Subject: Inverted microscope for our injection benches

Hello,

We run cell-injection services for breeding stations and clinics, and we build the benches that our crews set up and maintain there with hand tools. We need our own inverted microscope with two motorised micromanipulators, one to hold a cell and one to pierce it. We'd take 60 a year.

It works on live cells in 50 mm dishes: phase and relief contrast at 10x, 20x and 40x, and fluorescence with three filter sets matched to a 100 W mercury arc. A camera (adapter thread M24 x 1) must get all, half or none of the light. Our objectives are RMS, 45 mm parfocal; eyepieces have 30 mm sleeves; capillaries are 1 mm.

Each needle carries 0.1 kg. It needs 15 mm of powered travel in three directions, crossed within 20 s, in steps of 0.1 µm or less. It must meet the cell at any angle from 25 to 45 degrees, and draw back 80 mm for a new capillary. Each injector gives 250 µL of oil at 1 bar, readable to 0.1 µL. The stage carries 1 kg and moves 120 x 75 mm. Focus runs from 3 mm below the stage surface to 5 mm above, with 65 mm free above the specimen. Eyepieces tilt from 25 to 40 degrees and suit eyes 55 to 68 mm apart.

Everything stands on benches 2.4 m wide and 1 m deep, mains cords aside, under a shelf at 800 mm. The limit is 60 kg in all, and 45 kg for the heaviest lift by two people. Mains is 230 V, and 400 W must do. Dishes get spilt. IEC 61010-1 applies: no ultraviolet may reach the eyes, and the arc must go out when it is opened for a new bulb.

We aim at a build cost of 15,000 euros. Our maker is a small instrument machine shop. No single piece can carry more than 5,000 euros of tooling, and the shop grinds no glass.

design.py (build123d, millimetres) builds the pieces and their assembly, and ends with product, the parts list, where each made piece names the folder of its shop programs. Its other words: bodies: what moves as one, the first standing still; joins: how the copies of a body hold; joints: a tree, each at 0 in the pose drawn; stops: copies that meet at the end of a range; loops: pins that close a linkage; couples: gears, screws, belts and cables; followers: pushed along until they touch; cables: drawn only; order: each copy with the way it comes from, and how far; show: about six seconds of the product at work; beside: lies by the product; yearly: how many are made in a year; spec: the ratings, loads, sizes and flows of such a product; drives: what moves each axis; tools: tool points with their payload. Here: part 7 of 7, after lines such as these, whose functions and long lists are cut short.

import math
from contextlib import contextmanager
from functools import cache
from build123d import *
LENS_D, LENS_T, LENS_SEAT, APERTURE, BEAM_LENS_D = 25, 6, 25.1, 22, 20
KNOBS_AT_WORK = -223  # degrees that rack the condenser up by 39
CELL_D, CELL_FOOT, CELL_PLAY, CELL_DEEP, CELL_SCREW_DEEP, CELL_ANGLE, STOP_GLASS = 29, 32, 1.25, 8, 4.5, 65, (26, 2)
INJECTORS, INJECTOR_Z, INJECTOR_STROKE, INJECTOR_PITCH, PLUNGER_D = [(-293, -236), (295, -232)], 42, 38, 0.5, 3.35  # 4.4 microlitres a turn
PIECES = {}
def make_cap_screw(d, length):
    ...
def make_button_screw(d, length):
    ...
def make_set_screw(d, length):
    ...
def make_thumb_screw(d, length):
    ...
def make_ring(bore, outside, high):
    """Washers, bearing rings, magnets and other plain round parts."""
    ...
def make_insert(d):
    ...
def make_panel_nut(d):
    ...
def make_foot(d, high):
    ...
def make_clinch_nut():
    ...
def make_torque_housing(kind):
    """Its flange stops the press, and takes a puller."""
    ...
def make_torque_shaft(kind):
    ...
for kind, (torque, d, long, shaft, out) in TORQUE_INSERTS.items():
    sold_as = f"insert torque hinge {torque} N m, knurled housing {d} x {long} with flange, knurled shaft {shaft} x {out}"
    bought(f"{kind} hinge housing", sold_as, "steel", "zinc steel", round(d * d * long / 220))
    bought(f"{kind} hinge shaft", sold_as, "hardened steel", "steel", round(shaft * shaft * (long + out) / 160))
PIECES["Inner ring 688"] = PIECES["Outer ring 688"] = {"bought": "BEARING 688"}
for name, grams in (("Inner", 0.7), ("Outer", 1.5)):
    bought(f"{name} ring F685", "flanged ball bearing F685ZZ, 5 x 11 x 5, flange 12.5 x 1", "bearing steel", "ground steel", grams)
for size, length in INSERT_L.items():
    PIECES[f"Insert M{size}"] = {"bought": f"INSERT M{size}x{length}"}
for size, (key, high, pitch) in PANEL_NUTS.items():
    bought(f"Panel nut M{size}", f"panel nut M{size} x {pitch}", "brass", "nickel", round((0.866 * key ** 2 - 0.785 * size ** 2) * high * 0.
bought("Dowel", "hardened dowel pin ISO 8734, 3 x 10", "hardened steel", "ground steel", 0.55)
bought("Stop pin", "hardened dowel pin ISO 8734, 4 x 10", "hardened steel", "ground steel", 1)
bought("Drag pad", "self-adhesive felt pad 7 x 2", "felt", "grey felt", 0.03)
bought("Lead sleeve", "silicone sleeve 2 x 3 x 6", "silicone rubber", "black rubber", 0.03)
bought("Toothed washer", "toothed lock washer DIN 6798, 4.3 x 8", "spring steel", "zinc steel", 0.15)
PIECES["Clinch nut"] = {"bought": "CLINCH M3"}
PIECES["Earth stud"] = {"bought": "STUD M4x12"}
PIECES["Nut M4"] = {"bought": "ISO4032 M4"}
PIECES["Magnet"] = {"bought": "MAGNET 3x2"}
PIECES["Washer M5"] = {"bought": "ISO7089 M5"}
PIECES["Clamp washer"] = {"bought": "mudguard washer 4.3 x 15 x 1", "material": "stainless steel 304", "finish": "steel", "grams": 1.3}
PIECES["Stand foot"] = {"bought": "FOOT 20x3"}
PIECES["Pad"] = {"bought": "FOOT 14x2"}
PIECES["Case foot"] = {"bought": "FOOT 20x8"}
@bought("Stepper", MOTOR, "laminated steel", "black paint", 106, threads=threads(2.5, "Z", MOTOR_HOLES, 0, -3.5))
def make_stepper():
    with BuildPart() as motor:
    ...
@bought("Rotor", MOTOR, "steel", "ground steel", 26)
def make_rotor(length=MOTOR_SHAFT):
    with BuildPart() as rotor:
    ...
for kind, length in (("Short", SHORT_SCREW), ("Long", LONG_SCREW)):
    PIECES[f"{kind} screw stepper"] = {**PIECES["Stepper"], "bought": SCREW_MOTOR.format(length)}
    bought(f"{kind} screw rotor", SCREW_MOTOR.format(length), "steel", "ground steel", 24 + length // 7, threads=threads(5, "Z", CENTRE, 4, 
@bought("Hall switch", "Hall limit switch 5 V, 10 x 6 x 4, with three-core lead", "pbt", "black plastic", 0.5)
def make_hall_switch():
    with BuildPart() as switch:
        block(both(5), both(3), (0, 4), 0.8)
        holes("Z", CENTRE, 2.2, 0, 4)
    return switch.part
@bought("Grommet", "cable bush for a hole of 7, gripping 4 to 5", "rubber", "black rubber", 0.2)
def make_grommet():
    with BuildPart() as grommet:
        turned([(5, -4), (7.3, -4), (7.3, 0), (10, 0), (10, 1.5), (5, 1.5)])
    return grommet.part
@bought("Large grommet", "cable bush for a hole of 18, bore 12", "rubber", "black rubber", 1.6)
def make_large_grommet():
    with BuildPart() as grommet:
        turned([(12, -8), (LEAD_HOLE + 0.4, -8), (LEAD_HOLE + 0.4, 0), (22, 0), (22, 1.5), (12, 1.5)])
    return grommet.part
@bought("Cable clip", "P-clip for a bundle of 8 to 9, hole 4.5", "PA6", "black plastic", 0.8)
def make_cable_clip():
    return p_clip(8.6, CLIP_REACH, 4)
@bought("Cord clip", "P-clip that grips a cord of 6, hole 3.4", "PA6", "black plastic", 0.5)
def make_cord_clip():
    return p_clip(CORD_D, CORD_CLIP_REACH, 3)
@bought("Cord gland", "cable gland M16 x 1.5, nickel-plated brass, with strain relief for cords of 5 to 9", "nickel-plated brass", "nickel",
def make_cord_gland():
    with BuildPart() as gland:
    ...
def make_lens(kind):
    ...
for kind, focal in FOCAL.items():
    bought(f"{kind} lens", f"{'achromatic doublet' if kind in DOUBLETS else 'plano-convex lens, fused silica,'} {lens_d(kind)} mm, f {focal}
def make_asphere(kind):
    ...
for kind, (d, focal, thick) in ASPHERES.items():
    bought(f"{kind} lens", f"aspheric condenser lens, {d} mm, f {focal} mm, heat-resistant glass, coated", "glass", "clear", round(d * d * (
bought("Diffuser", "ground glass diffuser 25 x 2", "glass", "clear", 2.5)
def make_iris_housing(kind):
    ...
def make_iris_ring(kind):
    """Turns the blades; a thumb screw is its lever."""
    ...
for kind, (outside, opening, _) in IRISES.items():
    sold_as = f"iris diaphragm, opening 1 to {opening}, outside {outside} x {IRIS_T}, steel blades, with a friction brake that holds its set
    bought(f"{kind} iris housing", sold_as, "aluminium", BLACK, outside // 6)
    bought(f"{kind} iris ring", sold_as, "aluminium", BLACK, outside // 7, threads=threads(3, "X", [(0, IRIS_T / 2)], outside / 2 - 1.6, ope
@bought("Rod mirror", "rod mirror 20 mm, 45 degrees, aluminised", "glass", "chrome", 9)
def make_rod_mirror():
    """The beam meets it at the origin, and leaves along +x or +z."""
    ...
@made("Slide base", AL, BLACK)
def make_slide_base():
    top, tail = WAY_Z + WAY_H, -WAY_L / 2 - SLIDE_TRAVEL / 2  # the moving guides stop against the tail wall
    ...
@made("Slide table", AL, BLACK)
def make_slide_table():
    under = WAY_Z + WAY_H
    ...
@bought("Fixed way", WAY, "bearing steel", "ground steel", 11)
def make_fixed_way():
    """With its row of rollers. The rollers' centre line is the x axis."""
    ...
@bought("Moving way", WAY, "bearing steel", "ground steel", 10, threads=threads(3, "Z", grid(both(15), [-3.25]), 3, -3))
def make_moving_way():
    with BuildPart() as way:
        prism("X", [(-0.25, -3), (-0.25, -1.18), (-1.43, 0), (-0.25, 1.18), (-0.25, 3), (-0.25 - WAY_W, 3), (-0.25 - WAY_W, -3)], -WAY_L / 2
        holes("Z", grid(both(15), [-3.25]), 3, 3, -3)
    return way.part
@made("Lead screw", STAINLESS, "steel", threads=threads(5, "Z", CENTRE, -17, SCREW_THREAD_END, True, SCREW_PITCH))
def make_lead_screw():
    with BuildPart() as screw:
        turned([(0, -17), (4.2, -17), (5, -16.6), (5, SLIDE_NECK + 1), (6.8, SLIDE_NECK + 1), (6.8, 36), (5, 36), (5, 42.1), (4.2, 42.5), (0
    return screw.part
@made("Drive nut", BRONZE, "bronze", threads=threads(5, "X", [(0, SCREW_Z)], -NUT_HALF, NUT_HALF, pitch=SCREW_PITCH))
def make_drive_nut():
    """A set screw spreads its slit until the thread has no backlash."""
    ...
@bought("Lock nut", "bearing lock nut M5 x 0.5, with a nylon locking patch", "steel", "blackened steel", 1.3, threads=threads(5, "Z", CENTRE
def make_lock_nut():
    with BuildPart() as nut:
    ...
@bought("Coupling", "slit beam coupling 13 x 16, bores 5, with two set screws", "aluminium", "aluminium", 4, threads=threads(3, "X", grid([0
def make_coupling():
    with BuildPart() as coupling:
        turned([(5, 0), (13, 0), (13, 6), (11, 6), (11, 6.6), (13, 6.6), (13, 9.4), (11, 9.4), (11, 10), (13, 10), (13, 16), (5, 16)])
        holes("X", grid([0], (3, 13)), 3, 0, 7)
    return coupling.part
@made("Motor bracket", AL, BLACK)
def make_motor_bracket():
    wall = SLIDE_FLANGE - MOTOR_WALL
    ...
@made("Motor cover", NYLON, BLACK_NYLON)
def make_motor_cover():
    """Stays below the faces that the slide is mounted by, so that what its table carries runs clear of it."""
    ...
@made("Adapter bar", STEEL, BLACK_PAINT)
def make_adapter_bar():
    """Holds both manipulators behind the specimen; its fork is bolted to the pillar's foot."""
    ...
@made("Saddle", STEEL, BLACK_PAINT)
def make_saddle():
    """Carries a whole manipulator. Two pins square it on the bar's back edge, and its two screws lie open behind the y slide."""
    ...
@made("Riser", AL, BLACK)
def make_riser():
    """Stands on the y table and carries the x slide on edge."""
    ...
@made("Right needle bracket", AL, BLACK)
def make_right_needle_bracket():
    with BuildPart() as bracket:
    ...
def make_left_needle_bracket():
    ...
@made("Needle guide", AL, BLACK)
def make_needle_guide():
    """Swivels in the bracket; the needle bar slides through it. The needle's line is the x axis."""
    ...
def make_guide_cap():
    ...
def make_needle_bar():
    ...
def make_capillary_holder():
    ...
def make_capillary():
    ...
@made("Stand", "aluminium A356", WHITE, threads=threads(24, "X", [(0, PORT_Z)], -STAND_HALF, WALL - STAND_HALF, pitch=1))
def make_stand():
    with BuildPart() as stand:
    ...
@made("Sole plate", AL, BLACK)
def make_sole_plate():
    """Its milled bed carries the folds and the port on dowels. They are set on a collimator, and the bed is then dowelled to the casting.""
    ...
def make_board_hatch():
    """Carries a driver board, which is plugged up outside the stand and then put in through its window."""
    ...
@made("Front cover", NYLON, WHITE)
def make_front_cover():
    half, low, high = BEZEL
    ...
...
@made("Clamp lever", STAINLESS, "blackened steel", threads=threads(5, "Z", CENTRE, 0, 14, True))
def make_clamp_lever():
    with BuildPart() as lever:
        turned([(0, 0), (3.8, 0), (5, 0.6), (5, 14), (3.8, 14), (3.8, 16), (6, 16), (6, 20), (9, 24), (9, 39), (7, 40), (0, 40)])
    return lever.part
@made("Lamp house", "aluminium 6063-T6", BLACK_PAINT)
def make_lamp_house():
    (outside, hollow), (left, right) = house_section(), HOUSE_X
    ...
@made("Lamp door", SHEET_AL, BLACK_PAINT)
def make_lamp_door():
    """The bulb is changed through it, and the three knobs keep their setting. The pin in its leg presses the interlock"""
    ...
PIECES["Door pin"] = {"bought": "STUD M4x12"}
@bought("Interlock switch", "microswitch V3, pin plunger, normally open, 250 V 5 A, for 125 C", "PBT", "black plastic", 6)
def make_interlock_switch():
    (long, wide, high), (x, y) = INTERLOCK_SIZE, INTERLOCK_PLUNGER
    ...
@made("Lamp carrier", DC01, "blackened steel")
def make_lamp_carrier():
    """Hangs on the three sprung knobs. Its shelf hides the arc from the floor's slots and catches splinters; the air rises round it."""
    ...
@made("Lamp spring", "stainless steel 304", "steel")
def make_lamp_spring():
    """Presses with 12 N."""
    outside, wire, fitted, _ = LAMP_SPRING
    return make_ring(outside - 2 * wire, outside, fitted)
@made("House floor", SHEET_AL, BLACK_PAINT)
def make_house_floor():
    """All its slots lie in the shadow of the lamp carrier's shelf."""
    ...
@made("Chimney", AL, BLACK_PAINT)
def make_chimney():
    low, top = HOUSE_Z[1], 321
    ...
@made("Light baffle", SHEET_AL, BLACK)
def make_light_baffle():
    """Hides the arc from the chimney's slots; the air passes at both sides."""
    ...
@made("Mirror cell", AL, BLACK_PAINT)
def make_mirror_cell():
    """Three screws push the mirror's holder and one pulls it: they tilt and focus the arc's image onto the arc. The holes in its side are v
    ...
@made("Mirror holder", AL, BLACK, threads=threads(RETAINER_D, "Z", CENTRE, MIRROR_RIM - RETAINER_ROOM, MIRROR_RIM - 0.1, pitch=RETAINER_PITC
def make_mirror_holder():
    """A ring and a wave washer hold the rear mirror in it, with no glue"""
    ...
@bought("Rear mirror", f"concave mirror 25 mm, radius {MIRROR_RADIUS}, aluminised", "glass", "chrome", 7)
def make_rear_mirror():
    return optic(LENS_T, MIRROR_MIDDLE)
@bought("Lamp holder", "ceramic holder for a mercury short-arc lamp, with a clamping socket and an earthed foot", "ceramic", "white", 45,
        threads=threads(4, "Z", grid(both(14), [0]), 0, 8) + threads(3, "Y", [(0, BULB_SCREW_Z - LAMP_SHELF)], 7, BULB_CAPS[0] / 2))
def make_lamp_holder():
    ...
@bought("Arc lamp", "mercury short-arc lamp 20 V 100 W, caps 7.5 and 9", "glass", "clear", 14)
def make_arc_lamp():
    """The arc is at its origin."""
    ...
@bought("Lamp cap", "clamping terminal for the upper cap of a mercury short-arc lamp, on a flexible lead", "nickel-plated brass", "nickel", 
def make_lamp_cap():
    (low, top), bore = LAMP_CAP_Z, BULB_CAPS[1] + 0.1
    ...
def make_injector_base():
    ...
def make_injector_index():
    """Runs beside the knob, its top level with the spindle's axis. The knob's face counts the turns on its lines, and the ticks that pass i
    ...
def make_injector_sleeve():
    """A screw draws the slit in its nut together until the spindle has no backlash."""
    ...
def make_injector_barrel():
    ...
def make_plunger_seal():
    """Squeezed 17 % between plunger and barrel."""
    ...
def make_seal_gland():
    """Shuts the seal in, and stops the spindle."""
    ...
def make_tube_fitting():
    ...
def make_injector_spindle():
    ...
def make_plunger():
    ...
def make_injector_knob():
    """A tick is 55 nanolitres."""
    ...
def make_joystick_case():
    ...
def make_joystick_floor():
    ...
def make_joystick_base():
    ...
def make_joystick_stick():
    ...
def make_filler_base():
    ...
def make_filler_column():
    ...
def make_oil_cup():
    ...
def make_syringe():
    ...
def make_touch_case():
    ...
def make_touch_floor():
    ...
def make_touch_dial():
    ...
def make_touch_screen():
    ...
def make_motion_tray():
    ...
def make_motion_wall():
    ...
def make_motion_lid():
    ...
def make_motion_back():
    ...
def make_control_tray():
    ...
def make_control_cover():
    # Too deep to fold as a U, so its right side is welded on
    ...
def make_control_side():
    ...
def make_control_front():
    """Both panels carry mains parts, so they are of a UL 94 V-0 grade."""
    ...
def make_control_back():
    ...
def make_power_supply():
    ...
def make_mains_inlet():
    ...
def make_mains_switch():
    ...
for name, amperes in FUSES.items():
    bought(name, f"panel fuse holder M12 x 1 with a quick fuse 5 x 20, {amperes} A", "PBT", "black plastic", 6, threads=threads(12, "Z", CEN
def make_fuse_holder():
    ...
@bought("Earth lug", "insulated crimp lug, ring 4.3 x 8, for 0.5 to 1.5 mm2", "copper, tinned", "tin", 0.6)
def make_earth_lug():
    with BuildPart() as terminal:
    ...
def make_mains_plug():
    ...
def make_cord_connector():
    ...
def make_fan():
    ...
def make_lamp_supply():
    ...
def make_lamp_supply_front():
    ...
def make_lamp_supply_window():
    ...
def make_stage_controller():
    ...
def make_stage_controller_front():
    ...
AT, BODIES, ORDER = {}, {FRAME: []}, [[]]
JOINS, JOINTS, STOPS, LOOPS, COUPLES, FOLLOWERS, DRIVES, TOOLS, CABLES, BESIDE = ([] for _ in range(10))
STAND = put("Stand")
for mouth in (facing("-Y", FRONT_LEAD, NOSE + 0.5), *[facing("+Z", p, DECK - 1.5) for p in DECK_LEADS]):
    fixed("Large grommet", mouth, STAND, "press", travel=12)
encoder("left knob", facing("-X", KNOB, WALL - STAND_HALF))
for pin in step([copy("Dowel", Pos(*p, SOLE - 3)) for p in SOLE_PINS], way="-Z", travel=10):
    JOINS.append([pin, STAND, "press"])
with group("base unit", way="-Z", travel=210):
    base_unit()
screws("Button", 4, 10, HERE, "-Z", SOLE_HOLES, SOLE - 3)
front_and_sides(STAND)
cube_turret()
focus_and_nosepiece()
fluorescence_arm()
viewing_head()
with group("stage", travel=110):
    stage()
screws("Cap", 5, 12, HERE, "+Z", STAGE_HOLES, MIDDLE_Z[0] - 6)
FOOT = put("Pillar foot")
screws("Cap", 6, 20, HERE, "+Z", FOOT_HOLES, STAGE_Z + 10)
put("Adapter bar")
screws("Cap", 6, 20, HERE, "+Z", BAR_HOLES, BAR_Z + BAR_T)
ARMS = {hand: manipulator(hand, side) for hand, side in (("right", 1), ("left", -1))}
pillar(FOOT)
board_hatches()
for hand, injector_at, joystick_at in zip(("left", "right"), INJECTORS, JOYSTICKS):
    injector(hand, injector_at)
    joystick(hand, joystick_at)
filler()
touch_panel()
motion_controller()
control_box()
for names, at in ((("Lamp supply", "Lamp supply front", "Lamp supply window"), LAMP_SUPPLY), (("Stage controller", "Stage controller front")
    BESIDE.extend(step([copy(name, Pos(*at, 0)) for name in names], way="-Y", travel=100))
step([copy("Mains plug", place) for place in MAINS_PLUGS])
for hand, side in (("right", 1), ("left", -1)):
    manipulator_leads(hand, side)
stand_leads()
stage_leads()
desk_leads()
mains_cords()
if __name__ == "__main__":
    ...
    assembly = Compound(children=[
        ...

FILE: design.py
        *[place * make_needle_bar() for place in AT["Needle bar"]],  # Needle bar
        *[place * make_capillary_holder() for place in AT["Capillary holder"]],  # Capillary holder
        *[place * make_thumb_screw(3, 6) for place in AT["Thumb screw M3x6"]],  # Thumb screw M3x6
        *[place * make_capillary() for place in AT["Capillary"]],  # Capillary
        *[place * make_guide_cap() for place in AT["Guide cap"]],  # Guide cap
        *[place * make_cap_screw(2, 6) for place in AT["Cap screw M2x6"]],  # Cap screw M2x6
        *[place * make_thumb_screw(3, 14) for place in AT["Thumb screw M3x14"]],  # Thumb screw M3x14
        AT["Left needle bracket"][0] * make_left_needle_bracket(),  # Left needle bracket-1
        AT["Pillar"][0] * make_pillar(),  # Pillar-1
        AT["Pillar lid"][0] * make_pillar_lid(),  # Pillar lid-1
        AT["Cable eye"][0] * make_cable_eye(),  # Cable eye-1
        AT["Condenser guide"][0] * make_condenser_guide(),  # Condenser guide-1
        *[place * make_cap_screw(4, 20) for place in AT["Cap screw M4x20"]],  # Cap screw M4x20
        AT["Rack"][0] * make_rack(),  # Rack-1
        *[place * make_button_screw(3, 6) for place in AT["Button screw M3x6"]],  # Button screw M3x6
        AT["Condenser slider"][0] * make_condenser_slider(),  # Condenser slider-1
        AT["Condenser carrier"][0] * make_condenser_carrier(),  # Condenser carrier-1
        AT["Centring body"][0] * make_centring_body(),  # Centring body-1
        AT["Centring pin"][0] * make_centring_pin(),  # Centring pin-1
        *[place * make_gib() for place in AT["Gib"]],  # Gib
        AT["Condenser shaft"][0] * make_condenser_shaft(),  # Condenser shaft-1
        *[place * make_ring(5.3, 11, 0.5) for place in AT["Wave washer 5"]],  # Wave washer 5
        *[place * make_condenser_knob() for place in AT["Condenser knob"]],  # Condenser knob
        AT["Condenser body"][0] * make_condenser_body(),  # Condenser body-1
        AT["Condenser ring"][0] * make_condenser_ring(),  # Condenser ring-1
        *[place * make_cap_screw(3, 25) for place in AT["Cap screw M3x25"]],  # Cap screw M3x25
        AT["Large iris housing"][0] * make_iris_housing("Large"),  # Large iris housing-1
        AT["Large iris ring"][0] * make_iris_ring("Large"),  # Large iris ring-1
        *[place * make_thumb_screw(3, 45) for place in AT["Thumb screw M3x45"]],  # Thumb screw M3x45
        AT["Condenser disc"][0] * make_condenser_disc(),  # Condenser disc-1
        *[place * make_cell_spring() for place in AT["Cell spring"]],  # Cell spring
        *[place * make_ring_cell() for place in AT["Ring cell"]],  # Ring cell
        AT["Light ring"][0] * make_ring(0, *STOP_GLASS),  # Light ring-1
        AT["Relief slit 10x"][0] * make_ring(0, *STOP_GLASS),  # Relief slit 10x-1
        AT["Relief slit 20x"][0] * make_ring(0, *STOP_GLASS),  # Relief slit 20x-1
        AT["Relief slit 40x"][0] * make_ring(0, *STOP_GLASS),  # Relief slit 40x-1
        *[place * make_set_screw(3, 12) for place in AT["Set screw M3x12"]],  # Set screw M3x12
        AT["Condenser floor"][0] * make_condenser_floor(),  # Condenser floor-1
        AT["Condenser nose"][0] * make_condenser_nose(),  # Condenser nose-1
        *[place * make_button_screw(3, 10) for place in AT["Button screw M3x10"]],  # Button screw M3x10
        AT["Condenser lens"][0] * make_asphere("Condenser"),  # Condenser lens-1
        *[place * make_set_screw(4, 25) for place in AT["Set screw M4x25"]],  # Set screw M4x25
        AT["Thumb screw M3x30"][0] * make_thumb_screw(3, 30),  # Thumb screw M3x30-1
        AT["Lamp arm"][0] * make_lamp_arm(),  # Lamp arm-1
        AT["Collector lens"][0] * make_lens("Collector"),  # Collector lens-1
        AT["Diffuser"][0] * make_ring(0, LENS_D, 2),  # Diffuser-1
        AT["Field lens"][0] * make_lens("Field"),  # Field lens-1
        AT["Field stop"][0] * make_field_stop(),  # Field stop-1
        AT["Thumb screw M3x40"][0] * make_thumb_screw(3, 40),  # Thumb screw M3x40-1
        AT["Lamp plate"][0] * make_lamp_plate(),  # Lamp plate-1
        AT["Lamp"][0] * make_lamp(),  # Lamp-1
        AT["Heat sink"][0] * make_heat_sink(),  # Heat sink-1
        AT["Lamp back"][0] * make_lamp_back(),  # Lamp back-1
        AT["Lamp shroud"][0] * make_lamp_shroud(),  # Lamp shroud-1
        *[place * make_torque_housing("Pillar") for place in AT["Pillar hinge housing"]],  # Pillar hinge housing
        *[place * make_torque_shaft("Pillar") for place in AT["Pillar hinge shaft"]],  # Pillar hinge shaft
        *[place * make_board_hatch() for place in AT["Board hatch"]],  # Board hatch
        *[place * make_board_post() for place in AT["Board post"]],  # Board post
        *[place * make_driver_board() for place in AT["Driver board"]],  # Driver board
        *[place * make_injector_base() for place in AT["Injector base"]],  # Injector base
        *[place * make_injector_index() for place in AT["Injector index"]],  # Injector index
        *[place * make_injector_sleeve() for place in AT["Injector sleeve"]],  # Injector sleeve
        *[place * make_thumb_screw(4, 14) for place in AT["Thumb screw M4x14"]],  # Thumb screw M4x14
        *[place * make_seal_gland() for place in AT["Seal gland"]],  # Seal gland
        *[place * make_injector_barrel() for place in AT["Injector barrel"]],  # Injector barrel
        *[place * make_plunger_seal() for place in AT["Plunger seal"]],  # Plunger seal
        *[place * make_tube_fitting() for place in AT["Tube fitting"]],  # Tube fitting
        *[place * make_injector_spindle() for place in AT["Injector spindle"]],  # Injector spindle
        *[place * make_plunger() for place in AT["Plunger"]],  # Plunger
        *[place * make_injector_knob() for place in AT["Injector knob"]],  # Injector knob
        *[place * make_joystick_case() for place in AT["Joystick case"]],  # Joystick case
        *[place * make_joystick_base() for place in AT["Joystick base"]],  # Joystick base
        *[place * make_joystick_stick() for place in AT["Joystick stick"]],  # Joystick stick
        *[place * make_panel_nut(22) for place in AT["Panel nut M22"]],  # Panel nut M22
        *[place * make_joystick_floor() for place in AT["Joystick floor"]],  # Joystick floor
        AT["Filler base"][0] * make_filler_base(),  # Filler base-1
        AT["Oil cup"][0] * make_oil_cup(),  # Oil cup-1
        AT["Filler column"][0] * make_filler_column(),  # Filler column-1
        AT["Syringe"][0] * make_syringe(),  # Syringe-1
        AT["Touch case"][0] * make_touch_case(),  # Touch case-1
        AT["Touch screen"][0] * make_touch_screen(),  # Touch screen-1
        AT["Panel nut M7"][0] * make_panel_nut(7),  # Panel nut M7-1
        AT["Touch dial"][0] * make_touch_dial(),  # Touch dial-1
        AT["Touch floor"][0] * make_touch_floor(),  # Touch floor-1
        AT["Motion tray"][0] * make_motion_tray(),  # Motion tray-1
        *[place * make_foot(20, 8) for place in AT["Case foot"]],  # Case foot
        *[place * make_clinch_nut() for place in AT["Clinch nut"]],  # Clinch nut
        *[place * make_ring(0, 4, 12) for place in AT["Earth stud"]],  # Earth stud
        *[place * make_power_supply() for place in AT["Power supply"]],  # Power supply
        *[place * make_button_screw(4, 6) for place in AT["Button screw M4x6"]],  # Button screw M4x6
        AT["Motion wall"][0] * make_motion_wall(),  # Motion wall-1
        AT["Motion back"][0] * make_motion_back(),  # Motion back-1
        AT["Motion lid"][0] * make_motion_lid(),  # Motion lid-1
        *[place * make_panel_nut(16) for place in AT["Panel nut M16"]],  # Panel nut M16
        AT["Slide plug A"][0] * make_side_plug(),  # Slide plug A-1
        AT["Slide plug B"][0] * make_side_plug(),  # Slide plug B-1
        AT["Slide plug C"][0] * make_side_plug(),  # Slide plug C-1
        AT["Slide plug D"][0] * make_side_plug(),  # Slide plug D-1
        AT["Slide plug E"][0] * make_side_plug(),  # Slide plug E-1
        AT["Slide plug F"][0] * make_side_plug(),  # Slide plug F-1
        *[place * make_bus_plug() for place in AT["Bus plug"]],  # Bus plug
        *[place * make_fuse_holder() for place in AT["Logic fuse"]],  # Logic fuse
        *[place * make_fuse_holder() for place in AT["Drive fuse"]],  # Drive fuse
        *[place * make_panel_nut(12) for place in AT["Panel nut M12"]],  # Panel nut M12
        *[place * make_mains_inlet() for place in AT["Mains inlet"]],  # Mains inlet
        *[place * make_cord_connector() for place in AT["Cord connector"]],  # Cord connector
        *[place * make_mains_switch() for place in AT["Mains switch"]],  # Mains switch
        AT["Control tray"][0] * make_control_tray(),  # Control tray-1
        AT["Control front"][0] * make_control_front(),  # Control front-1
        *[place * make_insert(4) for place in AT["Insert M4"]],  # Insert M4
        AT["Fan"][0] * make_fan(),  # Fan-1
        AT["Control back"][0] * make_control_back(),  # Control back-1
        AT["Panel nut M20"][0] * make_panel_nut(20),  # Panel nut M20-1
        AT["Control cover"][0] * make_control_cover(),  # Control cover-1
        AT["Control side"][0] * make_control_side(),  # Control side-1
        AT["Lamp supply"][0] * make_lamp_supply(),  # Lamp supply-1
        AT["Lamp supply front"][0] * make_lamp_supply_front(),  # Lamp supply front-1
        AT["Lamp supply window"][0] * make_lamp_supply_window(),  # Lamp supply window-1
        AT["Stage controller"][0] * make_stage_controller(),  # Stage controller-1
        AT["Stage controller front"][0] * make_stage_controller_front(),  # Stage controller front-1
        *[place * make_mains_plug() for place in AT["Mains plug"]],  # Mains plug
    ])

product = {
    "name": "Inverted microscope with two micromanipulators",
    "yearly": 60,

    "pieces": {name: PIECES[name] for name in AT},
    "bodies": BODIES,
    "joins": JOINS,
    "joints": JOINTS,
    "stops": STOPS,
    "loops": LOOPS,
    "couples": COUPLES,
    "followers": FOLLOWERS,
    "drives": DRIVES,
    "tools": TOOLS,
    # Mains, 100 to 240 V, enters each of the four cases through a fuse and a switch. There is no stop button: the switch cuts that
    #   case's drives. Trays, hoods and the lamp house have an earth stud each, with one wire to a lug; the stand carries 24 V at most.
    # One RS-485 bus joins the touch panel, which leads it, both joysticks, all four driver boards and the stage controller. The panel hands
    #   the right joystick to the stage, and lowers the focus before the nosepiece turns or the stage leaves the disc's window.
    # Motion controller, 24 V 5 A: two driver boards. A board has three drivers (1 A; sixteenth steps, half steps for fast moves) for the
    #   x, y and z motors (0.67 A) and six inputs for their Hall switches; each slide has its own lead and a plug with its own key.
    #   Each board has a fuse of 2 A. 5 V, through a fuse of 1.25 A: the bus sockets of the joysticks and the touch panel.
    # Control box, 24 V through a fuse of 2 A, with the bus, through the left rear plug: the stand's two driver boards. The rear one drives focus, port and
    #   attenuator (right rear plug), reads all six switches, and dims the LED lamp down to off; the front one drives cubes and nosepiece (side
    #   plug) and reads both focus encoders and the display, which scans the buttons and side keys.
    #   12 V, through a fuse of 1.25 A: the LED lamp, from the left rear plug to the lamp's plug above it. 24 V 0.1 A: the fan.
    # Stage controller, 24 V 2 A: both stage motors and both limit switches, through the 12 poles in the junction box.
    # Lamp supply, 20 V 5 A: the arc lamp. The switch at the lamp house's door lies in its interlock loop, and cuts lamp and igniter.
    # No axis has a brake: the lead screws lock themselves, and sprung balls hold the nosepiece and the cubes at their stations.
    # A lead of several cores is one cable, and so are leads that run side by side in one spiral wrap; none is spliced
    "cables": CABLES,
    "order": ORDER[0],
    "beside": BESIDE,
    "show": [
        {"move": {"left angle": -2, "right angle": 8, "left z": 19, "right z": 1, "focus": 5, "nosepiece": 60, "cubes": 45, "condenser knobs": KNOBS_AT_WORK}, "seconds": 0.9},
        {"move": {"stage x": -40, "stage y": 30, "port": 28, "attenuator": 60, "field iris": 20}, "seconds": 0.7},
        {"move": {"stage x": 0, "stage y": 0, "focus": 0, "left x": -12.5, "right x": -12.5}, "seconds": 0.7},
        {"move": {"left y": 6, "right y": -6, "left joystick.tilt": 12, "right joystick.tilt": -12}, "seconds": 0.5},
        {"move": {"left feed": 56.5, "right feed": 40.5, "left y": 0, "right y": 0, "left joystick.tilt": 0, "right joystick.tilt": 0}, "seconds": 0.9},
        {"move": {"left z": 16.6, "right z": -1.4}, "seconds": 0.5},
        {"move": {"left x": -14.8, "right x": -14.8, "right joystick.lean": 12, "left injector": -360, "right injector": 360}, "seconds": 1},
        {"move": {"left x": -12.5, "right x": -12.5, "left z": 19, "right z": 1, "left feed": 20, "right feed": 4, "right joystick.lean": 0}, "seconds": 0.9},
    ],
    "spec": {
        "grams": 54000,  # an estimate: 38 kg for the equipped stand, 16 kg for the desk units
        "volts": 230,
        "watts": 400,
        "flows": [{"of": "oil", "bar": 1, "in": [x, y + 85, INJECTOR_Z], "out": [x, y + 106, INJECTOR_Z], "bore": 1} for x, y in INJECTORS],
    },
}
